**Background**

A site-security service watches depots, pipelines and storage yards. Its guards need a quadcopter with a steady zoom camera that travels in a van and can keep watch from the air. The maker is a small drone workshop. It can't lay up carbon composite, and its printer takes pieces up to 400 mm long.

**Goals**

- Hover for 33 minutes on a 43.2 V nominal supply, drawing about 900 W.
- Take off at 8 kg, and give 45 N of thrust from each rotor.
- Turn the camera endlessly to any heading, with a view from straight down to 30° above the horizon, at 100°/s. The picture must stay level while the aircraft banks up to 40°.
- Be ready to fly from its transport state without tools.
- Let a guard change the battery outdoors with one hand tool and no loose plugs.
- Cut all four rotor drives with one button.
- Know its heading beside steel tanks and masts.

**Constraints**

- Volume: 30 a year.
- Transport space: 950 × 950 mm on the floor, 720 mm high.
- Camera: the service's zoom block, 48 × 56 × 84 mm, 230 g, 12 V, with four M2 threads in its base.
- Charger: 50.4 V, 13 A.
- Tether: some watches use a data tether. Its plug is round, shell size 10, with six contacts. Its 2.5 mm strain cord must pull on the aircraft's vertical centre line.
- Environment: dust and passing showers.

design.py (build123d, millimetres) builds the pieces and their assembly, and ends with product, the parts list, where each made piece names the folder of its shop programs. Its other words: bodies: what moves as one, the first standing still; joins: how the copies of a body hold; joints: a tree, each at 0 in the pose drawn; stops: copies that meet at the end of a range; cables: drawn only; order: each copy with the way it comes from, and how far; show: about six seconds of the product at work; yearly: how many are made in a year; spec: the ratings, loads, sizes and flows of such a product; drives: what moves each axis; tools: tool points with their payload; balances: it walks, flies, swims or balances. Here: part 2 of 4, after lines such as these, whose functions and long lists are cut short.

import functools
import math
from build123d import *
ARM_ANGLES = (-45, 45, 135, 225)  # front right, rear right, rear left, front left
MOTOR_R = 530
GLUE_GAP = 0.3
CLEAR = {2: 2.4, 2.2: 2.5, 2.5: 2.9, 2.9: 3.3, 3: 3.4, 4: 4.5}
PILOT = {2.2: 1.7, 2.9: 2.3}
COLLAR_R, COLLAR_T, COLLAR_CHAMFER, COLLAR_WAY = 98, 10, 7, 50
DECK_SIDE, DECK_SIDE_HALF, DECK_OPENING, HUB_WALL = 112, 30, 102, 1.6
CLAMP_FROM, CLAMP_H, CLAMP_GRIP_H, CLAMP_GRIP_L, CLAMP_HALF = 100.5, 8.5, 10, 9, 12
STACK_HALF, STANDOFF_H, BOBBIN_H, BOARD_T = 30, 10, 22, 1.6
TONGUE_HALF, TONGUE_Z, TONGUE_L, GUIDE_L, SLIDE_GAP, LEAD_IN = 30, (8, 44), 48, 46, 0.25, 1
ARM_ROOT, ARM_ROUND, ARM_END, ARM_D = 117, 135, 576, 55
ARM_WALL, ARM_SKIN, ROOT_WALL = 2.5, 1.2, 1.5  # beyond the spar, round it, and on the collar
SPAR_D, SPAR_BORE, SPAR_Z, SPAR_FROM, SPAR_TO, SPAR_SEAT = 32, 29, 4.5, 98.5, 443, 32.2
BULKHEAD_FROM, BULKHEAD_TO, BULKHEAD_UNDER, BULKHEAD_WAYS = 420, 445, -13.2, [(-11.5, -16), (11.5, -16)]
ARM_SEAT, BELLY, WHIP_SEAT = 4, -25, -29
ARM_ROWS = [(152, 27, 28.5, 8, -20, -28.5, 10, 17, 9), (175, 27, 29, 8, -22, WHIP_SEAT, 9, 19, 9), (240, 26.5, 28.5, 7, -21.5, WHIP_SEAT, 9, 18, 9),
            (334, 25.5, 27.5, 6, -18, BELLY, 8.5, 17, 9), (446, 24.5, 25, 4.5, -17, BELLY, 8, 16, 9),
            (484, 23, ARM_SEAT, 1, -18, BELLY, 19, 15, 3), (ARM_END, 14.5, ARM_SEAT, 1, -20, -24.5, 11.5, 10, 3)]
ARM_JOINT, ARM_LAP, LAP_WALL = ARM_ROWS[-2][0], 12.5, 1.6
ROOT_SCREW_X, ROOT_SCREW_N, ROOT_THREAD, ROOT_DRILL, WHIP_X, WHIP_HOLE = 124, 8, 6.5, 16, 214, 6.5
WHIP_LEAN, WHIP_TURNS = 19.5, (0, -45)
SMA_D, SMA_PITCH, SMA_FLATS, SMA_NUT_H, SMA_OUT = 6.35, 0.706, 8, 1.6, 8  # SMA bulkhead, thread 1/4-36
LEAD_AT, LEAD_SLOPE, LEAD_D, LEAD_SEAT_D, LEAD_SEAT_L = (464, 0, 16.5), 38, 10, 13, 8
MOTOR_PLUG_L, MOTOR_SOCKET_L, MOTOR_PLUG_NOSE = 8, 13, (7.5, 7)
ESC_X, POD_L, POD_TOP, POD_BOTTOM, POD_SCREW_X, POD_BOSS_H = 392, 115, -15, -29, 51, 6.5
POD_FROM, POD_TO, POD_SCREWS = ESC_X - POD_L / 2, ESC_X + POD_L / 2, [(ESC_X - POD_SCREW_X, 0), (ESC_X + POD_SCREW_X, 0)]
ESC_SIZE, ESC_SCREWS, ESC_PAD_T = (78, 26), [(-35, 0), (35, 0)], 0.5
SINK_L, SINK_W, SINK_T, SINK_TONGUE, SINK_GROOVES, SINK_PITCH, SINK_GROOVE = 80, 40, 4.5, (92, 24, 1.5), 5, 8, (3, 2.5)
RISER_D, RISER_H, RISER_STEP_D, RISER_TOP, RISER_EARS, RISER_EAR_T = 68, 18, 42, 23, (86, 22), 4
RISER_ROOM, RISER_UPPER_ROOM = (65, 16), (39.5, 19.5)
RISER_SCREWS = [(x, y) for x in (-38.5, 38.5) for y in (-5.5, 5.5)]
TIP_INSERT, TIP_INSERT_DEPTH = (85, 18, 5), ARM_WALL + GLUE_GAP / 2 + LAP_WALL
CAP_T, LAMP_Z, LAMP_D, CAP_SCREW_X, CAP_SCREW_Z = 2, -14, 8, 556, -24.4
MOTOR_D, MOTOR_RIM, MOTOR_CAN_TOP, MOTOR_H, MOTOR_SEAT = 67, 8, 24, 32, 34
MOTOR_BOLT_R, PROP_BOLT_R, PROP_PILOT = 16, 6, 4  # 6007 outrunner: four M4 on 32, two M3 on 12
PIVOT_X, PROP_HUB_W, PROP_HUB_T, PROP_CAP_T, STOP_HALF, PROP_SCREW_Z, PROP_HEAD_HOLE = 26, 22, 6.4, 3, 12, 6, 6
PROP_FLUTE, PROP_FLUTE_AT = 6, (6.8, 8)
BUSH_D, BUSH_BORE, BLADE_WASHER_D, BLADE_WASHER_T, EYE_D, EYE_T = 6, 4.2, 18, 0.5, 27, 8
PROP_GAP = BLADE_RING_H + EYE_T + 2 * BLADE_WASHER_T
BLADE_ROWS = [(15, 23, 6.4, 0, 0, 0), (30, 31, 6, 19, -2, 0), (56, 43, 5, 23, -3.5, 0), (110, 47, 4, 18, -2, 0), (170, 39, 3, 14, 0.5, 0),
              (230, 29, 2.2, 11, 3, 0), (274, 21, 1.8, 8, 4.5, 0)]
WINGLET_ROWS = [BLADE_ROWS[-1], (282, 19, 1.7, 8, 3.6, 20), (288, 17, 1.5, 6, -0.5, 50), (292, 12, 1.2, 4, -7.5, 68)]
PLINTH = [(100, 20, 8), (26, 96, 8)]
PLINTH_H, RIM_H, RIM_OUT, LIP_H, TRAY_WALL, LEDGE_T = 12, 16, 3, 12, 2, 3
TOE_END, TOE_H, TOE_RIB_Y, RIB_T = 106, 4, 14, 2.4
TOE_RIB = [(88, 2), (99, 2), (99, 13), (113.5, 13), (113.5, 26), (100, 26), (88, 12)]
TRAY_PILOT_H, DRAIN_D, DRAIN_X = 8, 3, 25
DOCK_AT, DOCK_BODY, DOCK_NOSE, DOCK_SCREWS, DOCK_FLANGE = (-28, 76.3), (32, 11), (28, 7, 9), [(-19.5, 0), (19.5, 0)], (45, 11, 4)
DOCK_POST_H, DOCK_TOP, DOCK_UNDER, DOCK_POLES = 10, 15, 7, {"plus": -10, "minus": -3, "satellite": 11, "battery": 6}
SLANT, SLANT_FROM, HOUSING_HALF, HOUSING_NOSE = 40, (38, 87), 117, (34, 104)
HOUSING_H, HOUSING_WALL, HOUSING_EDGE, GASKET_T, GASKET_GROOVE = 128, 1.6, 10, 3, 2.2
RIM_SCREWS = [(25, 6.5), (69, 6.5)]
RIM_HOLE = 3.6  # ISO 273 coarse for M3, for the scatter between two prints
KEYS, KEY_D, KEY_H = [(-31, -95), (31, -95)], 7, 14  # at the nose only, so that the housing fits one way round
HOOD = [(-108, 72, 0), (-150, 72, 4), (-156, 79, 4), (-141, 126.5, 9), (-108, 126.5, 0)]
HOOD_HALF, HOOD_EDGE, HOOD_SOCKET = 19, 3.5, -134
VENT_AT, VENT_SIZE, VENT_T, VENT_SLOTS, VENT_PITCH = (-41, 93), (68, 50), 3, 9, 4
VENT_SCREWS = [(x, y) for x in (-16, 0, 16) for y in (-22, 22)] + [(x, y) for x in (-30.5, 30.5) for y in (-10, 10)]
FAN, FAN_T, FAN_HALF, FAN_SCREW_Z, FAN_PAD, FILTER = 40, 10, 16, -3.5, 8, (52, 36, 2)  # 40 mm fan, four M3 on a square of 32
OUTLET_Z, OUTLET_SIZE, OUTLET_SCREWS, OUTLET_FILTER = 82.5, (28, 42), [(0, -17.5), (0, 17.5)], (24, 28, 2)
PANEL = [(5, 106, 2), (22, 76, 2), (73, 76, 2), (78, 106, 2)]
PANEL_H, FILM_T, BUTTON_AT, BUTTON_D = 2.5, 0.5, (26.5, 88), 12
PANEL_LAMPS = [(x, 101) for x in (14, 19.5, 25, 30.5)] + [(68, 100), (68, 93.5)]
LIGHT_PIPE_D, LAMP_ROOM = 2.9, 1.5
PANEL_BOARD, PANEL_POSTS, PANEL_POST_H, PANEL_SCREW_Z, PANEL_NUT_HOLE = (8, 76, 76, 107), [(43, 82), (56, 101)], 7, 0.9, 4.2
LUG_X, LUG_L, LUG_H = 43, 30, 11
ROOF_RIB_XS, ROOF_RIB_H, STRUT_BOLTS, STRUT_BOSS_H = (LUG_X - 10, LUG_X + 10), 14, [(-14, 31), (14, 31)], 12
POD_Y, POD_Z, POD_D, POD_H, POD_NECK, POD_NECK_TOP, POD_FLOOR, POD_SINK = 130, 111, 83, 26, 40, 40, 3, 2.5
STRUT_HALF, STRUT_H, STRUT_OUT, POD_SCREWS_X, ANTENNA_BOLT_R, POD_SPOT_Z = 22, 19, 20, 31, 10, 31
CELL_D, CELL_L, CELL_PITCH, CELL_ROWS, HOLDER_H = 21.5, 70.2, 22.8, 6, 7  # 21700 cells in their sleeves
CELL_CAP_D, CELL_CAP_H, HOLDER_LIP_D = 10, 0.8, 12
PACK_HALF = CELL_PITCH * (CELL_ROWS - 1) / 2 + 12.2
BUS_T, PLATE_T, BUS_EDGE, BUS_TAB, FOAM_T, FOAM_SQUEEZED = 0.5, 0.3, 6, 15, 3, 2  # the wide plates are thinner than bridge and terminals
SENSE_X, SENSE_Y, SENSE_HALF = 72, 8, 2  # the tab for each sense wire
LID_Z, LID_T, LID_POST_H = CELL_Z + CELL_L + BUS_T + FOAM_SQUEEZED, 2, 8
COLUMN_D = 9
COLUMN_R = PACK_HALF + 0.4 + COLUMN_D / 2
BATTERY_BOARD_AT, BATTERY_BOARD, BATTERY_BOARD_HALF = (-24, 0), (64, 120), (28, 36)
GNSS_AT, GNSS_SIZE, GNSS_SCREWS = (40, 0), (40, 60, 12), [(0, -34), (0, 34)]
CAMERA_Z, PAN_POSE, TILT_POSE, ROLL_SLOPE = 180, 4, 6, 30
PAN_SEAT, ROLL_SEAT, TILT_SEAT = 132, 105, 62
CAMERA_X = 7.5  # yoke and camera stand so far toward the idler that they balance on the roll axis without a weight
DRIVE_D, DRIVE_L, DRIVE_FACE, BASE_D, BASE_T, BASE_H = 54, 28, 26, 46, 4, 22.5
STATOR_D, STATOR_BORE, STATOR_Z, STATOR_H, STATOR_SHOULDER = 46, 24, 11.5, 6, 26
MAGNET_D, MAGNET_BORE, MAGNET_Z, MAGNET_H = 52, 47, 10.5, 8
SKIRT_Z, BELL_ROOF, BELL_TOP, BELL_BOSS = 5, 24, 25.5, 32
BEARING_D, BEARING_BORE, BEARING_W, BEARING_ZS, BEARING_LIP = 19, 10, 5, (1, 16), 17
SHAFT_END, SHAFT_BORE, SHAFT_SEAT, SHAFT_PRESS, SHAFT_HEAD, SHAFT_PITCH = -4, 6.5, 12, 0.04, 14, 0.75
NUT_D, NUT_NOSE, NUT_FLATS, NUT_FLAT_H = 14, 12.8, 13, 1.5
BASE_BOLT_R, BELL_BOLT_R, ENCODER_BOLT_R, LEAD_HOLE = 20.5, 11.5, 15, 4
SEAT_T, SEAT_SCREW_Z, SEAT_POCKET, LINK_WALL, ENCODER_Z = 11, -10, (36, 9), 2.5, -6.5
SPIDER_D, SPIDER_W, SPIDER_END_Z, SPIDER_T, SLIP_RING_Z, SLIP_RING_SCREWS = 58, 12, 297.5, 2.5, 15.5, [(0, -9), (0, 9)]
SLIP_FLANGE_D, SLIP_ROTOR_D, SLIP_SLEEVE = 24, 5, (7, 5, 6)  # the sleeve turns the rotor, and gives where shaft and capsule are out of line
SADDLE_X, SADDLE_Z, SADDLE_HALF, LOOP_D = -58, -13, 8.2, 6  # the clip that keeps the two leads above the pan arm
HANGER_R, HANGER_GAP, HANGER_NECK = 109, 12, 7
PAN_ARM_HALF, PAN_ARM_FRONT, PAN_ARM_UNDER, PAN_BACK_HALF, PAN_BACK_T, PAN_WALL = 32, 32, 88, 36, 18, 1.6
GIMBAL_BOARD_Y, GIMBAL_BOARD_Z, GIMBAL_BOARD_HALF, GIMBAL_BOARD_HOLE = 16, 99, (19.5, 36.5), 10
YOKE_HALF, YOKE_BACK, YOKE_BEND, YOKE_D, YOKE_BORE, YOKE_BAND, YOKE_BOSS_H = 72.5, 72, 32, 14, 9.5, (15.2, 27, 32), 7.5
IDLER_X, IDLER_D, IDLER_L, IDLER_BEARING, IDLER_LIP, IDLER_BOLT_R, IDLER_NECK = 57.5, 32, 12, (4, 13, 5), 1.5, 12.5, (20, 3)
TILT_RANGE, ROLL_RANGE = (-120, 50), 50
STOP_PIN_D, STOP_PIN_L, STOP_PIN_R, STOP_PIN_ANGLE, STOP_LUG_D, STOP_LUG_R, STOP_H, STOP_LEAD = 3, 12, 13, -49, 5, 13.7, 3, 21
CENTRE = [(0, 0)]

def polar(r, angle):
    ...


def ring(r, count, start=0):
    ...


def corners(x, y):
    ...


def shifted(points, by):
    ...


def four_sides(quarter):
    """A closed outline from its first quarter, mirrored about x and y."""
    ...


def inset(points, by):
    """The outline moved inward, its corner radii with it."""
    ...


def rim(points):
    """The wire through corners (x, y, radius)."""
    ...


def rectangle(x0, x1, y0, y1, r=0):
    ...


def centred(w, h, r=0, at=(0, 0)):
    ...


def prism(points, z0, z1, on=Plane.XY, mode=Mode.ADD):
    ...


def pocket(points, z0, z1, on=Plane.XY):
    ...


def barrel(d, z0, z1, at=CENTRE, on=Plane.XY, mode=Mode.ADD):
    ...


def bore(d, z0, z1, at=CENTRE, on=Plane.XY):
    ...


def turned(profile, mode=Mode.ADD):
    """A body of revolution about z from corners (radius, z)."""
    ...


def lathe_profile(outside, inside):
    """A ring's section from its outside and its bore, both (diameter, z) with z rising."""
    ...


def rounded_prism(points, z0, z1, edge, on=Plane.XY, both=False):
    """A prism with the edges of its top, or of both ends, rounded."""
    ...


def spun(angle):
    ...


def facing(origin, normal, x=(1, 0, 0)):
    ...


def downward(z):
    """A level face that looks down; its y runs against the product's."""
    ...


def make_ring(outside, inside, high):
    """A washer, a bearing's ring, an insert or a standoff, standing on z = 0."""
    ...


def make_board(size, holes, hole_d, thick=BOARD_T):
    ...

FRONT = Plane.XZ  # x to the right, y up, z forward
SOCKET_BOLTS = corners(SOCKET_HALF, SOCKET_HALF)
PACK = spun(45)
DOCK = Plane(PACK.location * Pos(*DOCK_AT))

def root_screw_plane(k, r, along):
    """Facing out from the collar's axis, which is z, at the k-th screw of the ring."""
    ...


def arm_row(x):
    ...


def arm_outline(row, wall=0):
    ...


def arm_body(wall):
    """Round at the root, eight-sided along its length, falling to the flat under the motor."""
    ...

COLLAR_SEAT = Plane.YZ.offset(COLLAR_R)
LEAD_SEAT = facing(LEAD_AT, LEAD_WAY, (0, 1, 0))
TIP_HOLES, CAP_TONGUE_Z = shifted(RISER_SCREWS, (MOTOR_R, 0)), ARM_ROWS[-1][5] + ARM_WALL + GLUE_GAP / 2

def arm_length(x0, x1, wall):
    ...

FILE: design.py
def make_arm():
    lap_end, lap_outside = ARM_JOINT + ARM_LAP, ARM_WALL + GLUE_GAP / 2
    with BuildPart() as inner_room:
        add(arm_body(ARM_SKIN))
        split(bisect_by=Plane.YZ.offset(BULKHEAD_FROM), keep=Keep.BOTTOM)
    with BuildPart() as outer_room:
        add(arm_body(ARM_WALL))
        # The bulkhead takes the spar's end, and leaves a way for the leads and the motor's socket beneath it.
        pocket(rectangle(-ARM_D, ARM_D, BULKHEAD_UNDER, ARM_D), BULKHEAD_FROM, BULKHEAD_TO, Plane.YZ)
        barrel(LEAD_D + 2, BULKHEAD_FROM, BULKHEAD_TO, BULKHEAD_WAYS, Plane.YZ)
    with BuildPart() as arm:
        add(arm_body(0))
        barrel(ARM_D, ARM_ROOT, ARM_ROUND, on=Plane.YZ)
        add(inner_room.part, mode=Mode.SUBTRACT)
        add(outer_room.part, mode=Mode.SUBTRACT)
        bore(ARM_D - 2 * ROOT_WALL, ARM_ROOT, ARM_ROUND, on=Plane.YZ)
        bore(SPAR_SEAT, BULKHEAD_FROM, SPAR_TO, [(0, SPAR_Z)], Plane.YZ)
        bore(SPAR_BORE, SPAR_TO, BULKHEAD_TO, [(0, SPAR_Z)], Plane.YZ)
        with Locations(Plane.YZ.location * Pos(0, SPAR_Z, BULKHEAD_FROM)):
            Cone(SPAR_SEAT / 2 + 0.6, SPAR_SEAT / 2, 0.6, align=(Align.CENTER, Align.CENTER, Align.MIN), mode=Mode.SUBTRACT)
        # The tip is bonded onto this lap, and the riser's inner screws go through both.
        prism(arm_outline(ARM_ROWS[-2], 1), ARM_JOINT - 2, ARM_JOINT, Plane.YZ)
        add(arm_length(ARM_JOINT, lap_end, lap_outside))
        pocket(arm_outline(arm_row(lap_end), TIP_INSERT_DEPTH), ARM_JOINT - 2, lap_end, Plane.YZ)
        bore(CLEAR[3], -2, ARM_SEAT, [point for point in TIP_HOLES if point[0] < lap_end])
        barrel(9, BELLY + 1, BELLY + POD_BOSS_H, POD_SCREWS)
        bore(4, BELLY, BELLY + POD_BOSS_H, POD_SCREWS)
        pocket(centred(ESC_SIZE[0] + 2, ESC_SIZE[1] + 1.5, 3, (ESC_X, 0)), BELLY - 1, BELLY + 5)
        # A hexagon keeps the whip's jack from turning.
        barrel(13, WHIP_SEAT + 1, WHIP_SEAT + ARM_WALL + 2.5, [(WHIP_X, 0)])
        pocket(shifted(ring((SMA_FLATS + 0.3) / math.sqrt(3), 6), (WHIP_X, 0)), WHIP_SEAT + ARM_WALL, BELLY + 5)
        bore(WHIP_HOLE, BELLY - 5, BELLY + 5, [(WHIP_X, 0)])
        # Seat of the grommet that holds the motor's socket
        barrel(LEAD_SEAT_D + 4, 0, LEAD_SEAT_L, on=LEAD_SEAT)
        bore(LEAD_SEAT_D + 4, -12, 0, on=LEAD_SEAT)
        bore(LEAD_SEAT_D, 0, LEAD_SEAT_L, on=LEAD_SEAT)
        bore(LEAD_SEAT_D + 1.5, LEAD_SEAT_L, LEAD_SEAT_L + 3, on=LEAD_SEAT)
        for k in range(ROOT_SCREW_N):
            bore(CLEAR[3], -4, 1, on=Plane(COLLAR_SEAT.location * root_screw_plane(k, ARM_D / 2, ROOT_SCREW_X - COLLAR_R).location))
    return arm.part


def make_spar():
    return make_ring(SPAR_D, SPAR_BORE, SPAR_TO - SPAR_FROM)


def make_arm_tip():
    with BuildPart() as tip:
        add(arm_length(ARM_JOINT, ARM_END, 0))
        add(arm_length(ARM_JOINT, ARM_END, ARM_WALL), mode=Mode.SUBTRACT)
        # A pad as thick as the lap bears the insert's outer end.
        prism(centred(8, TIP_INSERT[1], 2, (MOTOR_R + TIP_INSERT[0] / 2 - 4, 0)), ARM_SEAT - TIP_INSERT_DEPTH, ARM_SEAT - 1)
        bore(CLEAR[3], -2, ARM_SEAT + 1, TIP_HOLES)
        barrel(7, CAP_SCREW_Z + 1, CAP_TONGUE_Z, [(CAP_SCREW_X, 0)])
        bore(5, BELLY, CAP_SCREW_Z, [(CAP_SCREW_X, 0)])
        bore(CLEAR[2.2], BELLY, CAP_TONGUE_Z, [(CAP_SCREW_X, 0)])
    return tip.part


def make_tip_insert():
    with BuildPart() as insert:
        prism(centred(*TIP_INSERT[:2], 3), 0, TIP_INSERT[2])
        pocket(centred(62, 10, 4), 0, TIP_INSERT[2])
        bore(3, 0, TIP_INSERT[2], RISER_SCREWS)
    return insert.part


def make_tip_cap():
    """z runs out along the arm, y up."""
    spigot = arm_outline(ARM_ROWS[-1], ARM_WALL + GLUE_GAP / 2)
    with BuildPart() as cap:
        add(rounded_prism(arm_outline(ARM_ROWS[-1]), 0, CAP_T, 1))
        prism(spigot, -3, 0)
        pocket(inset(spigot, 1.5), -3, 0)
        barrel(LAMP_D + 3, -3, 0, [(0, LAMP_Z)])
        # A tongue along the floor takes the screw that holds the cap in.
        floor = facing((0, CAP_TONGUE_Z, CAP_SCREW_X - ARM_END), (0, 1, 0))
        prism(rectangle(-4, 4, CAP_SCREW_X - ARM_END, 4, 2), 0, 2, floor)
        barrel(5.5, 0, 5, on=floor)
        bore(PILOT[2.2], 0, 5, on=floor)
        bore(LAMP_D + GLUE_GAP, -3, CAP_T, [(0, LAMP_Z)])
    return cap.part


def make_lamp():
    with BuildPart() as lamp:
        turned([(0, -12), (LAMP_D / 2, -12), (LAMP_D / 2, 0), (5, 0), (5, 0.8), (3, 2.2, 3), (0, 2.2)])
    return lamp.part


def belly_outline(x, out):
    _, half, _, _, lower, _, _, bottom_half, _ = arm_row(x)
    side = [(bottom_half + out * 0.6, BELLY - (out > 1) * 4), (half + out, lower - out * 0.7), (half + out, POD_TOP + 2)]
    return Plane.YZ.offset(x) * Face(rim(side + [(-y, z) for y, z in side[::-1]]))


def make_pod():
    stations = (POD_FROM, ARM_ROWS[4][0], POD_TO)
    with BuildPart() as pod:
        loft([belly_outline(x, 3.2) for x in stations], ruled=True)
        prism([(POD_FROM, POD_BOTTOM, 2), (POD_TO, POD_BOTTOM, 1), (POD_TO, BELLY - 1), (POD_TO - 14, POD_TOP, 8), (POD_FROM + 9, POD_TOP, 9), (POD_FROM, BELLY + 1, 3)], -40, 40, Plane.XZ, Mode.INTERSECT)
        prism(four_sides([(POD_L / 2, 9, 4), (POD_L / 2 - 9, 31, 4)]), POD_BOTTOM, POD_TOP, Plane.XY.shift_origin((ESC_X, 0, 0)), Mode.INTERSECT)
        loft([belly_outline(x, 0.2) for x in stations], ruled=True, mode=Mode.SUBTRACT)
        pocket(centred(SINK_L + 0.4, SINK_W + 0.4, at=(ESC_X, 0)), POD_BOTTOM - 1, POD_TOP)
        pocket(centred(SINK_L + 0.4, 2 * ARM_D, at=(ESC_X, 0)), POD_BOTTOM - 1, BELLY + 1.5)
        pocket(inset(SINK_OUTLINE, -0.2), -SINK_TONGUE[2], 0, Plane((ESC_X, 0, BELLY)))
        bore(CLEAR[3], POD_BOTTOM, BELLY, POD_SCREWS)
    return pod.part


SINK_OUTLINE = four_sides([(SINK_TONGUE[0] / 2, SINK_TONGUE[1] / 2, 2), (SINK_L / 2, SINK_TONGUE[1] / 2, 3.5), (SINK_L / 2, SINK_W / 2, 2)])
SINK_BODY = centred(SINK_L, SINK_W, 2)
SINK_GROOVE_XS = [SINK_PITCH * (k - SINK_GROOVES // 2) for k in range(SINK_GROOVES)]


def make_heat_sink():
    """z = 0 is the face that the controller lies on."""
    with BuildPart() as sink:
        prism(SINK_BODY, -SINK_T, 0)
        prism(SINK_OUTLINE, -SINK_TONGUE[2], 0)
        for x in SINK_GROOVE_XS:
            pocket(centred(SINK_GROOVE[0], SINK_W, at=(x, 0)), -SINK_T, SINK_GROOVE[1] - SINK_T)
        bore(2.5, -SINK_T, 0, ESC_SCREWS)
    return sink.part


def make_thermal_pad():
    return make_board(ESC_SIZE, ESC_SCREWS, 3, ESC_PAD_T)


MOTOR_BOLTS = ring(MOTOR_BOLT_R, 4, 45)
RISER_RELIEF = 12


def make_riser():
    with BuildPart() as riser:
        prism(centred(*RISER_EARS, 3), 0, RISER_EAR_T)
        barrel(RISER_D, 0, RISER_H)
        fillet([e for e in riser.edges().filter_by(Axis.Z) if abs(abs(e.center().Y) - RISER_EARS[1] / 2) < 0.01 and abs(e.center().X) < RISER_D / 2], 6)
        barrel(RISER_STEP_D, RISER_H, RISER_TOP)
        bore(RISER_ROOM[0], 0, RISER_ROOM[1])
        bore(RISER_UPPER_ROOM[0], 0, RISER_UPPER_ROOM[1])
        bore(RISER_RELIEF, 0, RISER_TOP)
        bore(CLEAR[4], 0, RISER_TOP, MOTOR_BOLTS)
        bore(CLEAR[3], 0, RISER_EAR_T, RISER_SCREWS)
    return riser.part


def make_whip():
    """Dipole with an SMA knuckle; z = 0 is its face that meets the jack's nut."""
    with BuildPart() as blade:
        turned([(0, 0), (6.5, 0), (6.5, 14), (5.6, 15), (5.2, 97), (4.2, 109), (3.7, 163, 3.4), (0, 163)])
    with BuildPart() as whip:
        barrel(13.6, -8, 0)
        with Locations((0, 0, -8)):
            Sphere(7)
        add(Pos(0, 0, -8) * Rot(0, 180 - WHIP_LEAN, 0) * blade.part)
        bore(SMA_D, -7, 0)
    return whip.part


def make_whip_jack():
    with BuildPart() as jack:
        barrel(SMA_D, -SMA_OUT, 9)
        prism(ring(SMA_FLATS / math.sqrt(3), 6), ARM_WALL, ARM_WALL + 2)
    return jack.part


def make_grommet(seat, wall, hole, lip):
    """z = 0 is the wall's near face."""
    with BuildPart() as grommet:
        turned(lathe_profile([(lip, -1), (lip, 0), (seat, 0), (seat, wall), (seat + 0.8, wall), (seat - 0.6, wall + 1.2)], [(hole, -1), (hole, wall + 1.2)]))
    return grommet.part


def make_motor_socket():
    """z = 0 is the outer end of the grommet's seat, and z runs into the arm."""
    with BuildPart() as socket:
        turned([(0, MOTOR_PLUG_NOSE[1] - 2), (MOTOR_PLUG_NOSE[0] / 2, MOTOR_PLUG_NOSE[1] - 2), (MOTOR_PLUG_NOSE[0] / 2, -2), (LEAD_D / 2, -2), (LEAD_D / 2, MOTOR_SOCKET_L - 2, 1), (0, MOTOR_SOCKET_L - 2)])
        prism(rectangle(-0.6, 0.6, 2.8, 4), -2, MOTOR_PLUG_NOSE[1] - 2)
    return socket.part


def make_motor_plug():
    with BuildPart() as plug:
        barrel(LEAD_D + 1, -2 - MOTOR_PLUG_L, -2)
        barrel(MOTOR_PLUG_NOSE[0], -2, MOTOR_PLUG_NOSE[1] - 2.5)
        pocket(rectangle(-0.7, 0.7, 2.7, 4), -2, MOTOR_PLUG_NOSE[1])
    return plug.part


def make_blanking_plug():
    with BuildPart() as plug:
        turned([(0, -1), (5, -1, 0.6), (5, 0), (WHIP_HOLE / 2, 0), (WHIP_HOLE / 2, ARM_WALL), (3.8, ARM_WALL), (2.8, ARM_WALL + 2), (0, ARM_WALL + 2)])
    return plug.part


# ---- Rotors

def rim_slots(zs, count):
    for z in zs:
        with Locations((0, 0, z)):
            with PolarLocations(MOTOR_D / 2, count):
                Box(6, 0.6 * math.pi * MOTOR_D / count, 1.2, mode=Mode.SUBTRACT)


def make_motor_base():
    r = MOTOR_D / 2
    with BuildPart() as base:
        turned([(7.5, 0), (r, 0), (r, MOTOR_RIM - 0.5), (r - 1.2, MOTOR_RIM - 0.5), (r - 1.2, 1.2), (20, 1.2), (20, 6), (10, 6), (10, 24), (7.5, 24), (7.5, 19), (6.5, 19), (6.5, 7), (7.5, 7)])
        rim_slots((2.6, 5.4), 10)
        bore(10, 0, 1.2, ring(26, 8, 22.5))
        bore(4, 0, 6, MOTOR_BOLTS)
    return base.part


def wound_stator(d, hole, high, teeth, coil):
    """A lamination stack standing on z = 0, with a coil round each tooth."""
    pitch = math.pi * d / teeth
    with BuildPart() as stator:
        barrel(0.62 * d, 0, high)
        with Locations((0, 0, high / 2)):
            with PolarLocations(0.4 * d, teeth):
                Box(0.19 * d, 0.25 * pitch, high)
                Box(0.13 * d, 0.56 * pitch, high + 2 * coil)
            with PolarLocations(d / 2 - 0.7, teeth):
                Box(1, 0.75 * pitch, high)
        bore(hole, 0, high)
    return stator.part


def magnet_ring(d, hole, z0, z1, poles, magnet_z0, magnet_z1):
    with BuildPart() as rotor:
        barrel(d, z0, z1)
        bore(d - 2, z0, z1)
        with Locations((0, 0, (magnet_z0 + magnet_z1) / 2)):
            with PolarLocations((d - 1.4 + hole) / 4, poles):
                Box((d - 1.4 - hole) / 2, 0.75 * math.pi * hole / poles, magnet_z1 - magnet_z0)
    return rotor.part


def make_motor_stator():
    return wound_stator(60, 20, 7, 24, 2.5)


def make_motor_can():
    return magnet_ring(MOTOR_D, 61, MOTOR_RIM, MOTOR_CAN_TOP, 28, 11.5, 20.5)


PROP_BOLTS = [(0, -PROP_BOLT_R), (0, PROP_BOLT_R)]


def make_motor_bell():
    r = MOTOR_D / 2
    with BuildPart() as bell:
        turned([(0, 1), (4.4, 1), (4.4, 2), (3, 2), (3, 24), (4.4, 24), (4.4, 25), (11, 25), (11, MOTOR_H - 1.2), (r - 1.2, MOTOR_H - 1.2), (r - 1.2, MOTOR_CAN_TOP), (r, MOTOR_CAN_TOP),
                (r, MOTOR_H), (11, MOTOR_H), (11, MOTOR_SEAT), (PROP_PILOT / 2 - 0.02, MOTOR_SEAT), (PROP_PILOT / 2 - 0.02, MOTOR_SEAT + 4), (0, MOTOR_SEAT + 4)])
        rim_slots((26.6, 29.6), 6)
        bore(16, MOTOR_H - 1.2, MOTOR_H, ring(21.5, 6, 30))
        bore(3, MOTOR_SEAT - 8, MOTOR_SEAT, PROP_BOLTS)
    return bell.part


PIVOTS = [(PIVOT_X, 0), (-PIVOT_X, 0)]
PROP_CAP_Z = PROP_HUB_T + PROP_GAP


def make_propeller_hub():
    with BuildPart() as hub:
        with BuildSketch():
            SlotCenterToCenter(2 * PIVOT_X, PROP_HUB_W)
        extrude(amount=PROP_HUB_T)
        prism(centred(2 * STOP_HALF, PROP_HUB_W), PROP_HUB_T, PROP_CAP_Z)
        for x, y in corners(*PROP_FLUTE_AT):
            pocket(centred(PROP_FLUTE, 2 * PROP_FLUTE, PROP_FLUTE / 2 - 0.01, (x, y + math.copysign(PROP_FLUTE / 2, y))), PROP_HUB_T, PROP_CAP_Z)
        bore(4, 0, PROP_HUB_T, PIVOTS)
        bore(PROP_PILOT, 0, PROP_CAP_Z)
        bore(CLEAR[3], 0, PROP_SCREW_Z, PROP_BOLTS)
        bore(PROP_HEAD_HOLE, PROP_SCREW_Z, PROP_CAP_Z, PROP_BOLTS)
    return hub.part


def make_propeller_cap():
    with BuildPart() as cap:
        with BuildSketch():
            SlotCenterToCenter(2 * PIVOT_X, PROP_HUB_W)
        extrude(amount=PROP_CAP_T)
        bore(CLEAR[4], 0, PROP_CAP_T, PIVOTS)
        bore(PROP_HEAD_HOLE, 0, PROP_CAP_T, PROP_BOLTS)
    return cap.part


BUSH_SIZE = (BUSH_D - 0.03, BUSH_BORE, PROP_GAP)


def make_pivot_bush():
    return make_ring(*BUSH_SIZE)


def make_blade_washer():
    return make_ring(BLADE_WASHER_D, BUSH_D + 0.3, BLADE_WASHER_T)


def airfoil(x, chord, thick, pitch, high, droop, hand):
    """A cambered section, its leading edge toward hand * y."""
    stations = ((0, 0), (0.04, 0.5), (0.3, 1), (0.65, 0.7), (1, 0.14))
    side = lambda way: [(hand * chord * (0.5 - s), way * t * thick / 2 + (0.14 * chord * s * (1 - s) if pitch else 0)) for s, t in stations]
    skin = Edge.make_spline([Vector(*p) for p in side(1)[::-1] + side(-1)[1:]])
    return Pos(x, 0, high) * Rot(0, droop, 0) * Rot(hand * pitch, 0, 0) * Plane.YZ.location * Wire([skin, Edge.make_line(skin @ 1, skin @ 0)])


def make_blade(hand):
    """Along x from its pivot; hand 1 turns anticlockwise, seen from above."""
    with BuildPart() as blade:
        with BuildSketch(Plane.XY.offset(-EYE_T / 2)):
            Circle(EYE_D / 2)
            Rectangle(17, EYE_D, align=(Align.MIN, Align.CENTER))
        extrude(amount=EYE_T)
        fillet([e for level in blade.edges().group_by(Axis.Z)[::2] for e in level], 2)
        for rows in (BLADE_ROWS, WINGLET_ROWS):
            add(Solid.make_loft([airfoil(*row, hand) for row in rows]))
        bore(BUSH_D, -EYE_T, EYE_T)
    return blade.part


# ---- Battery module

SLANT_END = SLANT_FROM[1] - (HOUSING_HALF - SLANT_FROM[0]) * math.tan(math.radians(SLANT))
HOUSING_PLAN = four_sides([(HOUSING_HALF, SLANT_END, 14), (*SLANT_FROM, 8), (*HOUSING_NOSE, 14)])
COLUMNS = ring(COLUMN_R, 4)
CELLS = [(CELL_PITCH * (i - (CELL_ROWS - 1) / 2), CELL_PITCH * (j - (CELL_ROWS - 1) / 2)) for i in range(CELL_ROWS) for j in range(CELL_ROWS)]
RIGHT = Plane.YZ.offset(HOUSING_HALF)
PACK_EDGE = CELL_PITCH * (CELL_ROWS - 1) / 2 + BUS_EDGE


def slant(right, back=False):
    """A slanted wall of the housing seen from outside: x to the right from the nose, y up."""
    c, s = polar(1, SLANT)
    wall = facing((right * SLANT_FROM[0], -SLANT_FROM[1], 0), (right * s, -c, 0), (c, right * s, 0))
    return Plane(Rot(0, 0, 180 * back) * wall.location)


RIM_SEATS = [Plane(slant(right, back).location * Pos(right * x, z)) for back in (False, True) for right in (-1, 1) for x, z in RIM_SCREWS]
VENT = Plane(slant(-1).location * Pos(*VENT_AT))
OUTLET = Plane(RIGHT.location * Pos(0, OUTLET_Z))
LIP_OUTSIDE = HOUSING_WALL + 0.4
GASKET_EDGES = (-0.4, HOUSING_WALL)
FAN_BOLTS = corners(FAN_HALF, FAN_HALF)


def make_tray():
    plinth, pilot = four_sides(PLINTH), inset(centred(DECK_OPENING, DECK_OPENING, 5), 0.4)
    with BuildPart() as tray:
        prism(plinth, 0, PLINTH_H)
        prism(inset(HOUSING_PLAN, -RIM_OUT), PLINTH_H, RIM_H)
        prism(inset(HOUSING_PLAN, LIP_OUTSIDE), RIM_H, RIM_H + LIP_H)
        pocket(inset(HOUSING_PLAN, LIP_OUTSIDE + TRAY_WALL), PLINTH_H + LEDGE_T, RIM_H + LIP_H)
        extrude(Plane.XY.offset(RIM_H) * gasket_outline(-0.4), GASKET_GROOVE, dir=(0, 0, -1), mode=Mode.SUBTRACT)
        prism(centred(2 * TOE_END, 2 * CLAMP_HALF), 0, TOE_H)
        # The pilot finds the deck's opening before the connector's contacts meet.
        prism(pilot, -TRAY_PILOT_H, 0)
        chamfer(tray.edges().group_by(Axis.Z)[0], LEAD_IN)
        pocket(inset(pilot, TRAY_WALL), -TRAY_PILOT_H, 0)
        pocket(inset(plinth, TRAY_WALL), TRAY_WALL, RIM_H)
        # Ribs lead the pull of the clamps from the toes into the rim.
        for angle in (0, 180):
            for y in (-TOE_RIB_Y, TOE_RIB_Y):
                prism(TOE_RIB, y - RIB_T / 2, y + RIB_T / 2, Plane(Rot(0, 0, angle) * FRONT.location))
        barrel(COLUMN_D, TRAY_WALL, LID_Z, COLUMNS, PACK)
        bore(4, LID_Z - 7, LID_Z, COLUMNS, PACK)
        # The connector floats in a kerb, and water that gets in leaves by four drains beside the hub.
        prism(centred(DOCK_FLANGE[0] + 4, DOCK_BODY[1] + 3.6, 2, (0, 0.6)), 1, DOCK_POST_H, DOCK)
        pocket(inset(centred(*DOCK_BODY, 2), -0.3), 0, DOCK_POST_H, DOCK)
        bore(5.4, 0, 2, DOCK_SCREWS, DOCK)
        bore(PILOT[2.2], 3, DOCK_POST_H, DOCK_SCREWS, DOCK)
        for angle in ARM_ANGLES:
            bore(DRAIN_D, COLUMN_R + 8, DECK_SIDE, [(-DRAIN_X, TRAY_WALL + DRAIN_D / 2 + 0.1)], Plane(Rot(0, 0, angle) * Plane.YZ.location))
        # Notches in the lip take the housing's keys.
        barrel(KEY_D - 1, PLINTH_H + 1, RIM_H, KEYS)
        bore(KEY_D + 0.8, RIM_H, RIM_H + LIP_H, KEYS)
        bore(CLEAR[2.2], PLINTH_H, RIM_H, KEYS)
        for seat in RIM_SEATS:
            seat = Plane(Pos(0, 0, RIM_H) * seat.location)
            barrel(9, -LIP_OUTSIDE - 6, -LIP_OUTSIDE - 1, on=seat)
            bore(4, -LIP_OUTSIDE - 6, 0, on=seat)
    return tray.part


def gasket_outline(trim=0):
    return Face(rim(inset(HOUSING_PLAN, GASKET_EDGES[0] + trim)), [rim(inset(HOUSING_PLAN, GASKET_EDGES[1] - trim))])


def make_gasket():
    with BuildPart() as gasket:
        extrude(gasket_outline(), GASKET_T, dir=(0, 0, 1))
    return gasket.part


def housing_body(wall):
    with BuildPart() as body:
        add(rounded_prism(inset(HOUSING_PLAN, wall), 0, HOUSING_H - wall, HOUSING_EDGE - wall))
        hood = inset(HOOD[::-1], wall)
        hood = [(x, max(z, HOOD[0][1] + 5) if wall and k > 2 else z, r) for k, (x, z, r) in enumerate(hood)]
        add(rounded_prism(hood, wall - HOOD_HALF, HOOD_HALF - wall, HOOD_EDGE - wall, FRONT, both=True))
        bore(POD_D + 0.6 + 2 * wall, POD_Z - wall, HOUSING_H, [(0, -POD_Y), (0, POD_Y)])
    return body.part

def make_housing():
    panel, floor = slant(1), HOOD[0][1]
    struts = [(x, side * (POD_Y - y)) for x, y in STRUT_BOLTS for side in (-1, 1)]
    with BuildPart() as room:
        add(housing_body(HOUSING_WALL))
        # Two ribs carry the lug; there are bosses under each antenna's shelf, and two keys at the nose.
        for x in ROOF_RIB_XS:
            pocket(centred(RIB_T, 2 * POD_Y, at=(x, 0)), HOUSING_H - HOUSING_WALL - ROOF_RIB_H, HOUSING_H)
        bore(8, POD_Z - STRUT_BOSS_H, POD_Z, struts)
        bore(KEY_D, 0, KEY_H, KEYS)
    with BuildPart() as housing:
        add(housing_body(0))
        add(room.part, mode=Mode.SUBTRACT)
        # Lifting lug on the roof
        prism(centred(LUG_L + 18, 16, 4, (LUG_X, 0)), HOUSING_H - 1, HOUSING_H + 3)
        prism([(LUG_X - LUG_L / 2, HOUSING_H), (LUG_X + LUG_L / 2, HOUSING_H), (LUG_X + LUG_L / 2 - 3, HOUSING_H + LUG_H, 5), (LUG_X - LUG_L / 2 + 3, HOUSING_H + LUG_H, 5)], -3, 3, FRONT)
        pocket(centred(9, 3.5, 1.5, (LUG_X, HOUSING_H + 6.5)), -3, 3, FRONT)
        # Air inlet with the fan's pad, and the outlet
        prism(centred(*VENT_SIZE, 3), -FAN_PAD, -1, VENT)
        prism(centred(FAN + 3.4, FAN + 3.4, 4), -FAN_PAD - 2, -FAN_PAD, VENT)
        pocket(centred(FAN + 0.4, FAN + 0.4, 3), -FAN_PAD - 2, -FAN_PAD, VENT)
        bore(FAN - 2, -FAN_PAD, 0, on=VENT)
        pocket(centred(FILTER[0] + 0.4, FILTER[1] + 0.4, 2), 0.5 - FILTER[2], 0, VENT)
        bore(PILOT[2.2], -FAN_PAD, 0, VENT_SCREWS, VENT)
        bore(CLEAR[3], -FAN_PAD, 0, FAN_BOLTS, VENT)
        bore(6, FAN_SCREW_Z, 0, FAN_BOLTS, VENT)
        barrel(6, -FAN_PAD, -1, OUTLET_SCREWS, OUTLET)
        prism(centred(OUTLET_FILTER[0] + 4, OUTLET_FILTER[1] + 4, 3), -3, -1, OUTLET)
        pocket(centred(OUTLET_FILTER[0] - 3, OUTLET_FILTER[1] - 3, 2), -3, 0, OUTLET)
        pocket(centred(OUTLET_FILTER[0] + 0.4, OUTLET_FILTER[1] + 0.4, 2), 0.5 - OUTLET_FILTER[2], 0, OUTLET)
        bore(PILOT[2.2], -FAN_PAD, 0, OUTLET_SCREWS, OUTLET)
        # Button panel
        prism(inset(PANEL, -2.5), -1, PANEL_H, panel)
        barrel(7, -HOUSING_WALL - PANEL_POST_H, -1, PANEL_POSTS, panel)
        bore(CLEAR[2.5], -HOUSING_WALL - PANEL_POST_H, PANEL_H, PANEL_POSTS, panel)
        bore(5.2, PANEL_SCREW_Z, PANEL_H, PANEL_POSTS, panel)
        bore(LIGHT_PIPE_D + 0.1, -HOUSING_WALL - 1, PANEL_H, PANEL_LAMPS, panel)
        # A hexagon holds the button's nut, so that the button is screwed in from outside.
        prism(shifted(ring(12.2, 6), BUTTON_AT), -HOUSING_WALL - 4, -1, panel)
        pocket(shifted(ring(10.6, 6), BUTTON_AT), -HOUSING_WALL - 4, -HOUSING_WALL, panel)
        bore(BUTTON_D + 0.2, -HOUSING_WALL - 1, PANEL_H, [BUTTON_AT], panel)
        # Socket under the hood, antenna brackets and rim screws
        bore(14.4, floor, floor + 6, [(HOOD_SOCKET, 0)])
        bore(PILOT[2.2], floor, floor + 6, shifted(SOCKET_BOLTS, (HOOD_SOCKET, 0)))
        bore(PILOT[2.9], POD_Z - STRUT_BOSS_H + 1, POD_Z, struts)
        bore(9, -POD_Y, POD_Y, [(0, POD_Z - STRUT_H / 2)], FRONT)
        bore(PILOT[2.2], 0, KEY_H / 2, KEYS)
        for seat in RIM_SEATS:
            bore(RIM_HOLE, -HOUSING_WALL - 1, 1, on=seat)
    return housing.part


def louvres(size, columns, length, count, screws):
    with BuildPart() as vent:
        add(rounded_prism(centred(*size, 4), 0, VENT_T, 1))
        with BuildSketch():
            with GridLocations(length + 2, VENT_PITCH, columns, count):
                SlotOverall(length, 2.2)
        extrude(amount=VENT_T, mode=Mode.SUBTRACT)
        bore(CLEAR[2.2], 0, VENT_T, screws)
    return vent.part


def make_vent():
    return louvres(VENT_SIZE, 2, 24, VENT_SLOTS, VENT_SCREWS)


def make_side_vent():
    return louvres(OUTLET_SIZE, 1, 20, 6, OUTLET_SCREWS)


def make_filter(size):
    with BuildPart() as mat:
        prism(centred(*size[:2], 2), 0, size[2])
    return mat.part


def make_fan():
    with BuildPart() as fan:
        prism(centred(FAN, FAN, 3), 0, FAN_T)
        bore(FAN - 2, 0, FAN_T)
        barrel(20, 0, FAN_T - 1)
        for angle in (0, 90):
            prism(centred(FAN - 1, 2), 0, 1.5, spun(angle))
        for k in range(7):
            prism(rectangle(9, 18, -4, 4), -0.4, 0.4, Plane(Rot(0, 0, 360 * k / 7) * Pos(0, 0, 5.5) * Rot(35, 0, 0)))
        bore(3, 0, FAN_T, FAN_BOLTS)
    return fan.part


def make_panel_film():
    with BuildPart() as film:
        prism(PANEL, 0, FILM_T)
        bore(2.5, 0, FILM_T, PANEL_LAMPS)
        bore(BUTTON_D + 0.4, 0, FILM_T, [BUTTON_AT])
    return film.part


def make_light_pipe():
    """z = 0 is the panel's face, under the film."""
    with BuildPart() as pipe:
        barrel(LIGHT_PIPE_D, LAMP_ROOM - PANEL_POST_H - HOUSING_WALL - PANEL_H, 0)
        barrel(2.3, 0, FILM_T)
    return pipe.part


def make_button():
    with BuildPart() as button:
        turned([(0, -18), (BUTTON_D / 2, -18), (BUTTON_D / 2, 0), (7.5, 0), (7.5, 1), (6.5, 1.6), (5, 1.6), (5, 0.8), (4.5, 0.8), (4.5, 1.8), (0, 2)])
    return button.part


def make_panel_board():
    with BuildPart() as board:
        prism(rectangle(*PANEL_BOARD, 2), 0, BOARD_T)
        bore(BUTTON_D + 4, 0, BOARD_T, [BUTTON_AT])
        bore(PANEL_NUT_HOLE, 0, BOARD_T, PANEL_POSTS)
    return board.part


POD_BOLTS = [(-POD_SCREWS_X, 0), (POD_SCREWS_X, 0)]
STRUT_BACK = POD_Y - HOUSING_NOSE[1]


def make_antenna_bracket():
    """On the antenna's axis, z = 0 at the pod's lower edge; the housing lies toward +y."""
    strut = [(-STRUT_HALF, -STRUT_OUT, 6), (STRUT_HALF, -STRUT_OUT, 6), (STRUT_HALF, STRUT_BACK), (-STRUT_HALF, STRUT_BACK)]
    with BuildPart() as bracket:
        prism(strut, -STRUT_H, 0)
        fillet([e for e in bracket.edges().group_by(Axis.Z)[0] if e.center().Y < STRUT_BACK - 1], 3)
        barrel(POD_D - 2 * HOUSING_WALL - 0.4, 0, POD_FLOOR)
        pocket(rectangle(2 - STRUT_HALF, STRUT_HALF - 2, 2 - STRUT_OUT, STRUT_BACK - 2, 4), 2.5 - STRUT_H, POD_FLOOR)
        bore(9, -STRUT_BACK, 10 - STRUT_BACK, [(0, -STRUT_H / 2)], FRONT)
        bore(CLEAR[2.9], 0, POD_FLOOR, STRUT_BOLTS)
        barrel(10, POD_FLOOR, POD_FLOOR + POD_SINK, POD_BOLTS)
        bore(CLEAR[2.9], 0, POD_FLOOR + POD_SINK, POD_BOLTS)
        bore(6, 0, POD_SINK, POD_BOLTS)
    return bracket.part


def make_antenna_pod():
    r, neck = POD_D / 2, POD_NECK / 2
    with BuildPart() as pod:
        turned([(r - HOUSING_WALL, 0), (r, 0), (r, POD_H, 5), (neck, POD_H), (neck, POD_NECK_TOP, 1), (5, POD_NECK_TOP), (5, POD_NECK_TOP - 2.5), (neck - 2, POD_NECK_TOP - 2.5), (neck - 2, POD_H - HOUSING_WALL),
                (r - HOUSING_WALL, POD_H - HOUSING_WALL, 3.4)])
        barrel(7, POD_FLOOR + POD_SINK, POD_H - 1, POD_BOLTS)
        bore(PILOT[2.9], POD_FLOOR, POD_FLOOR + POD_SINK + 9, POD_BOLTS)
        bore(CLEAR[2.5], POD_H, POD_NECK_TOP, ring(ANTENNA_BOLT_R, 3, 90))
        bore(3.5, neck - 0.8, neck, [(0, POD_SPOT_Z)], FRONT)
    return pod.part


def make_antenna():
    with BuildPart() as antenna:
        turned([(0, -8), (3.2, -8), (3.2, 0), (16.5, 0), (16.5, 13), (15.5, 14), (15.2, 65, 2), (0, 65)])
        bore(2.5, 0, 5, ring(ANTENNA_BOLT_R, 3, 90))
    return antenna.part


def make_cell():
    with BuildPart() as cell:
        turned([(0, 0), (CELL_D / 2, 0), (CELL_D / 2, CELL_L - CELL_CAP_H), (CELL_CAP_D / 2, CELL_L - CELL_CAP_H), (CELL_CAP_D / 2, CELL_L), (0, CELL_L)])
    return cell.part


def upright(x, y):
    """Twelve groups of three cells run up one half of the pack and back down the other, each the other way up."""
    return (round(y / CELL_PITCH + 2.5) + (x < 0)) % 2


def make_cell_holder():
    """A lip lies between each plus pole's shoulder and the bus plate; the upper holder is the lower one turned over."""
    with BuildPart() as holder:
        prism(centred(2 * PACK_HALF, 2 * PACK_HALF, 12), 0, HOLDER_H)
        bore(CELL_D + GLUE_GAP, CELL_CAP_H, HOLDER_H, CELLS)
        bore(CELL_D + GLUE_GAP, 0, CELL_CAP_H, [cell for cell in CELLS if upright(*cell)])
        bore(HOLDER_LIP_D, 0, CELL_CAP_H, [cell for cell in CELLS if not upright(*cell)])
        bore(8, 0, HOLDER_H, [(x + CELL_PITCH / 2, y + CELL_PITCH / 2) for x, y in CELLS if max(x, y) < 2 * CELL_PITCH])
    return holder.part


def make_bus(columns, rows, tab=0):
    """Joins the ends of so many cells; a terminal has a tab for its two leads, the others one for their sense wire."""
    w, h = (columns - 1) * CELL_PITCH / 2 + BUS_EDGE, (rows - 1) * CELL_PITCH / 2 + BUS_EDGE
    thick = PLATE_T if rows > 1 else BUS_T
    with BuildPart() as bus:
        prism([(-w, -h, 3), *([(-5, -h, 1), (-5, -h - tab, 2), (5, -h - tab, 2), (5, -h, 1)] if tab else []), (w, -h, 3), (w, h, 3), (-w, h, 3)], 0, thick)
        if not tab:
            y = SENSE_Y * (rows - 1)
            prism(rectangle(w - 4, w + SENSE_X + SENSE_HALF - PACK_EDGE, y - SENSE_HALF, y + SENSE_HALF, 1), 0, thick)
        if rows > 1:
            bore(14, 0, thick, [(-CELL_PITCH / 2, 0), (CELL_PITCH / 2, 0)])
    return bus.part


def make_pack_pad():
    with BuildPart() as pad:
        prism(centred(2 * PACK_HALF - 8, 2 * PACK_HALF - 8, 10), 0, FOAM_T)
    return pad.part


BATTERY_POSTS = shifted(corners(*BATTERY_BOARD_HALF), BATTERY_BOARD_AT)
GNSS_POSTS = shifted(GNSS_SCREWS, GNSS_AT)


def make_pack_lid():
    with BuildPart() as lid:
        prism(centred(2 * PACK_HALF - 4, 2 * PACK_HALF - 4, 11), 0, LID_T)
        for angle in (0, 90):
            prism(centred(2 * COLUMN_R + COLUMN_D, 12, 4), 0, LID_T, spun(angle))
            prism(centred(2 * COLUMN_R - 8, RIB_T), LID_T, LID_T + 4.5, spun(angle))
        barrel(7, LID_T, LID_T + LID_POST_H, BATTERY_POSTS + GNSS_POSTS)
        # Blind, so that no screw can reach the bus plates below
        bore(PILOT[2.9], 1.2, LID_T + LID_POST_H, BATTERY_POSTS + GNSS_POSTS)
        bore(CLEAR[3], 0, LID_T, COLUMNS)
    return lid.part


def make_gnss():
    w, length, high = GNSS_SIZE
    with BuildPart() as receiver:
        add(rounded_prism(centred(w, length, 3), 0, high, 1.5))
        prism(centred(12, length + 16, 3), 0, BOARD_T)
        bore(CLEAR[2.9], 0, BOARD_T, GNSS_SCREWS)
    return receiver.part


# ---- Gimbal drive, the same for pan, roll and tilt

BASE_BOLTS, BELL_BOLTS, ENCODER_BOLTS = ring(BASE_BOLT_R, 4, 45), ring(BELL_BOLT_R, 4, 45), ring(ENCODER_BOLT_R, 2)
LEAD_HOLE_AT = (0, -15.5)
BEARING_TOP = BEARING_ZS[1] + BEARING_W
STATOR_SEAT, MAGNET_SEAT = STATOR_BORE - 0.05, MAGNET_D + 0.05
BEARING_PRESS = 0.01  # seats M7
BEARING_SEAT = BEARING_D - BEARING_PRESS
BASE_OUTSIDE = [(BASE_D, 0), (BASE_D, BASE_T), (STATOR_SHOULDER, BASE_T), (STATOR_SHOULDER, STATOR_Z), (STATOR_SEAT, STATOR_Z), (STATOR_SEAT, BASE_H - 0.4), (STATOR_SEAT - 0.8, BASE_H)]
BASE_INSIDE = [(BEARING_SEAT + 0.8, 0), (BEARING_SEAT, 0.4), (BEARING_SEAT, BEARING_TOP), (BEARING_LIP, BEARING_TOP), (BEARING_LIP, BASE_H)]


def make_drive_base():
    with BuildPart() as base:
        turned(lathe_profile(BASE_OUTSIDE, BASE_INSIDE))
        bore(2.5, 0, BASE_T, BASE_BOLTS)
        bore(2, 0, BASE_T, ENCODER_BOLTS)
        bore(LEAD_HOLE, 0, BASE_T, [LEAD_HOLE_AT])
    return base.part


MAGNET_TOP, MAGNET_STOP = MAGNET_Z + MAGNET_H, MAGNET_D - 1.5
BELL_OUTSIDE = [(DRIVE_D, SKIRT_Z), (DRIVE_D, BELL_TOP), (BELL_BOSS, BELL_TOP), (BELL_BOSS, DRIVE_L - 0.4), (BELL_BOSS - 0.8, DRIVE_L)]
BELL_INSIDE = [(MAGNET_SEAT + 0.6, SKIRT_Z), (MAGNET_SEAT, SKIRT_Z + 0.3), (MAGNET_SEAT, MAGNET_TOP), (MAGNET_STOP, MAGNET_TOP), (MAGNET_STOP, BELL_ROOF), (SHAFT_SEAT, BELL_ROOF), (SHAFT_SEAT, DRIVE_L)]


def make_drive_bell():
    with BuildPart() as bell:
        turned(lathe_profile(BELL_OUTSIDE, BELL_INSIDE))
        bore(2.5, BELL_ROOF, DRIVE_L, BELL_BOLTS)
    return bell.part


SHAFT_TOP, SHAFT_TIGHT, SHAFT_THREAD_END = DRIVE_L + 1, SHAFT_SEAT + SHAFT_PRESS, BEARING_ZS[0] + 1
SHAFT_OUTSIDE = [(BEARING_BORE - 1, SHAFT_END), (BEARING_BORE, SHAFT_END + 0.5), (BEARING_BORE, BEARING_TOP), (SHAFT_TIGHT - 0.6, BEARING_TOP), (SHAFT_TIGHT, BEARING_TOP + 1), (SHAFT_TIGHT, DRIVE_L),
                 (SHAFT_HEAD, DRIVE_L), (SHAFT_HEAD, SHAFT_TOP)]
SHAFT_RELIEF = (SHAFT_SEAT - 0.4, 0.8)


def make_drive_shaft():
    with BuildPart() as shaft:
        turned(lathe_profile(SHAFT_OUTSIDE, [(SHAFT_BORE, SHAFT_END), (SHAFT_BORE, SHAFT_TOP)]))
        add(Pos(0, 0, DRIVE_L - SHAFT_RELIEF[1]) * make_ring(SHAFT_HEAD, *SHAFT_RELIEF), mode=Mode.SUBTRACT)
    return shaft.part


def make_drive_nut():
    with BuildPart() as nut:
        barrel(NUT_D, SHAFT_END, 0)
        barrel(NUT_NOSE, 0, BEARING_ZS[0])
        for side in (-1, 1):
            pocket(centred(2, NUT_D, at=(side * (NUT_FLATS / 2 + 1), 0)), SHAFT_END, SHAFT_END + NUT_FLAT_H)
        bore(BEARING_BORE, SHAFT_END, BEARING_ZS[0])
    return nut.part


# The inner spacer is a little shorter, so that the nut draws up solid and preloads the bearings.
SPACER_L, PRELOAD = BEARING_ZS[1] - BEARING_ZS[0] - BEARING_W, 0.01
SPACER_SIZE, INNER_SPACER_SIZE = (BEARING_D - 0.1, BEARING_LIP, SPACER_L), (NUT_NOSE, BEARING_BORE + 0.1, SPACER_L - PRELOAD)


def make_bearing_spacer():
    return make_ring(*SPACER_SIZE)


def make_inner_spacer():
    return make_ring(*INNER_SPACER_SIZE)


def make_drive_stator():
    return wound_stator(STATOR_D, STATOR_BORE, STATOR_H, 18, 2.5)


def make_drive_rotor():
    return magnet_ring(MAGNET_D, MAGNET_BORE, 0, MAGNET_H, 22, 0.5, MAGNET_H - 0.5)


def make_encoder_head():
    with BuildPart() as head:
        barrel(SEAT_POCKET[0] - 1, ENCODER_Z, ENCODER_Z + 1.5)
        barrel(4.4, ENCODER_Z, 0, ENCODER_BOLTS)
        bore(9, ENCODER_Z, 0, CENTRE + [LEAD_HOLE_AT])
        bore(CLEAR[2], ENCODER_Z, 0, ENCODER_BOLTS)
    return head.part


def drive_seat(on, access):
    """Takes a drive's base: pilot, room for the encoder, and four screws with their access."""
    bore(BASE_D + 0.3, 0, 5, on=on)
    bore(SEAT_POCKET[0], -SEAT_POCKET[1], 0, on=on)
    bore(CLEAR[2.5], SEAT_SCREW_Z, 0, BASE_BOLTS, on)
    bore(5.2, SEAT_SCREW_Z - access, SEAT_SCREW_Z, BASE_BOLTS, on)


def bell_seat(on, access):
    """Takes a drive's bell: pilot, way for the cables, and four screws with their access."""
    bore(BELL_BOSS + 0.3, DRIVE_FACE - 1, DRIVE_L, on=on)
    bore(SHAFT_HEAD + 0.6, DRIVE_L, DRIVE_L + LINK_WALL + 1, on=on)
    bore(CLEAR[2.5], DRIVE_L, DRIVE_L + LINK_WALL, BELL_BOLTS, on)
    bore(5.2, DRIVE_L + LINK_WALL, DRIVE_L + LINK_WALL + access, BELL_BOLTS, on)


# ---- Gimbal links, each from the point where the axes cross

SLOPED = Plane(Rot(ROLL_SLOPE, 0, 0))
PAN_DRIVE = downward(PAN_SEAT)
ROLL_DRIVE = facing((0, ROLL_SEAT, 0), (0, -1, 0), (-1, 0, 0))
TILT_DRIVE = facing((-TILT_SEAT, 0, 0), (1, 0, 0), (0, 0, 1))
YOKE_DRIVE = Plane(Pos(-CAMERA_X, 0, 0) * ROLL_DRIVE.location)
IDLER = facing((IDLER_X, 0, 0), (1, 0, 0), (0, 0, 1))
PAN_ARM_TOP = PAN_SEAT - DRIVE_FACE
IDLER_BOLTS, STOP_PIN = ring(IDLER_BOLT_R, 2), [polar(STOP_PIN_R, STOP_PIN_ANGLE)]
STOP_LUGS = [polar(STOP_LUG_R, STOP_PIN_ANGLE + ROLL_SLOPE + end + math.copysign(STOP_LEAD, end)) for end in TILT_RANGE]
GIMBAL_POSTS = shifted(corners(*GIMBAL_BOARD_HALF), (0, GIMBAL_BOARD_Y))
YOKE_OPENINGS = [facing((-CAMERA_X, YOKE_BACK - YOKE_BOSS_H, 0), (0, 1, 0)), facing((-YOKE_HALF - YOKE_BOSS_H, 0, 0), (1, 0, 0), (0, 0, 1))]


def make_spider():
    """z = 0 is the seat of the pan drive."""
    end, floor = SPIDER_END_Z - CAMERA_Z - PAN_SEAT, SADDLE_Z - LOOP_D / 2
    side = [(24, -4.5), (62, -7, 60), (HANGER_R - 10, end, 20), (HANGER_R, end), (HANGER_R, end + SPIDER_T), (HANGER_R - 7, end + SPIDER_T), (HANGER_R - 9, end + 4.5, 3), (56, 0, 24), (37, SEAT_T - 1, 4),
            (24, SEAT_T - 1)]
    saddle = [(-26, -4.5), (-26, 0), (SADDLE_X + 22, 0, 2), (SADDLE_X + 14, floor, 4), (SADDLE_X - 4, floor), (SADDLE_X - 4, floor - 2), (SADDLE_X + 15.5, floor - 2, 5), (SADDLE_X + 22.5, -4.5, 2)]
    with BuildPart() as spider:
        turned([(0, -4.5), (SPIDER_D / 2, -4.5), (SPIDER_D / 2, SEAT_T, 2), (13.4, SEAT_T), (13.4, SLIP_RING_Z + 1.5), (0, SLIP_RING_Z + 1.5)])
        for angle in ARM_ANGLES:
            prism(side, -SPIDER_W / 2, SPIDER_W / 2, Plane(Rot(0, 0, angle) * Plane.XZ.location))
        barrel(2 * HANGER_NECK, end, end + SPIDER_T, ring(HANGER_R, 4, 45))
        bore(HANGER_NECK, end, end + SPIDER_T, ring(HANGER_R, 4, 45))
        prism(saddle, -SADDLE_HALF, SADDLE_HALF, FRONT)
        prism(rectangle(-SADDLE_HALF, SADDLE_HALF, floor - 2, floor + LOOP_D + 2, 2), SADDLE_X - 4, SADDLE_X, Plane.YZ)
        pocket(centred(2 * LOOP_D + 0.6, LOOP_D + 0.4, 3, (0, SADDLE_Z + 0.2)), SADDLE_X - 4, SADDLE_X, Plane.YZ)
        pocket(centred(LOOP_D - 1, LOOP_D, at=(0, SADDLE_Z + LOOP_D / 2)), SADDLE_X - 4, SADDLE_X, Plane.YZ)
        drive_seat(downward(0), 3)
        bore(9, 0, SLIP_RING_Z)
        bore(SLIP_FLANGE_D + 0.3, SLIP_RING_Z, SLIP_RING_Z + 1.5)
        bore(PILOT[2.2], SEAT_POCKET[1], SLIP_RING_Z, SLIP_RING_SCREWS)
        bore(5, SEAT_POCKET[1], SLIP_RING_Z + 1.5, [(0, -LEAD_HOLE_AT[1])])
    return spider.part


def make_slip_ring_case():
    with BuildPart() as case:
        barrel(SLIP_FLANGE_D, 0, 2)
        barrel(12.4, 2, 15)
        bore(SLIP_ROTOR_D + 0.1, 0, 12)
        bore(CLEAR[2.2], 0, 2, SLIP_RING_SCREWS)
    return case.part


def make_slip_ring_rotor():
    with BuildPart() as rotor:
        barrel(SLIP_ROTOR_D, -SLIP_RING_Z - 3, 11.9)
    return rotor.part


def pan_arm_body(wall):
    back = ROLL_SEAT - 1
    with BuildPart() as body:
        add(rounded_prism(rectangle(wall - PAN_BACK_HALF, PAN_BACK_HALF - wall, back + wall, back + PAN_BACK_T - wall, 5 - wall), -70, 29 - wall, 4 - wall, Plane(SLOPED.location * Rot(0, 180, 0))))
        pocket(centred(200, 300), PAN_ARM_TOP - wall, PAN_ARM_TOP + 40)
        prism(rectangle(wall - PAN_ARM_HALF, PAN_ARM_HALF - wall, wall - PAN_ARM_FRONT, 74, 6 - wall), PAN_ARM_UNDER + wall, PAN_ARM_TOP - wall)
    return body.part
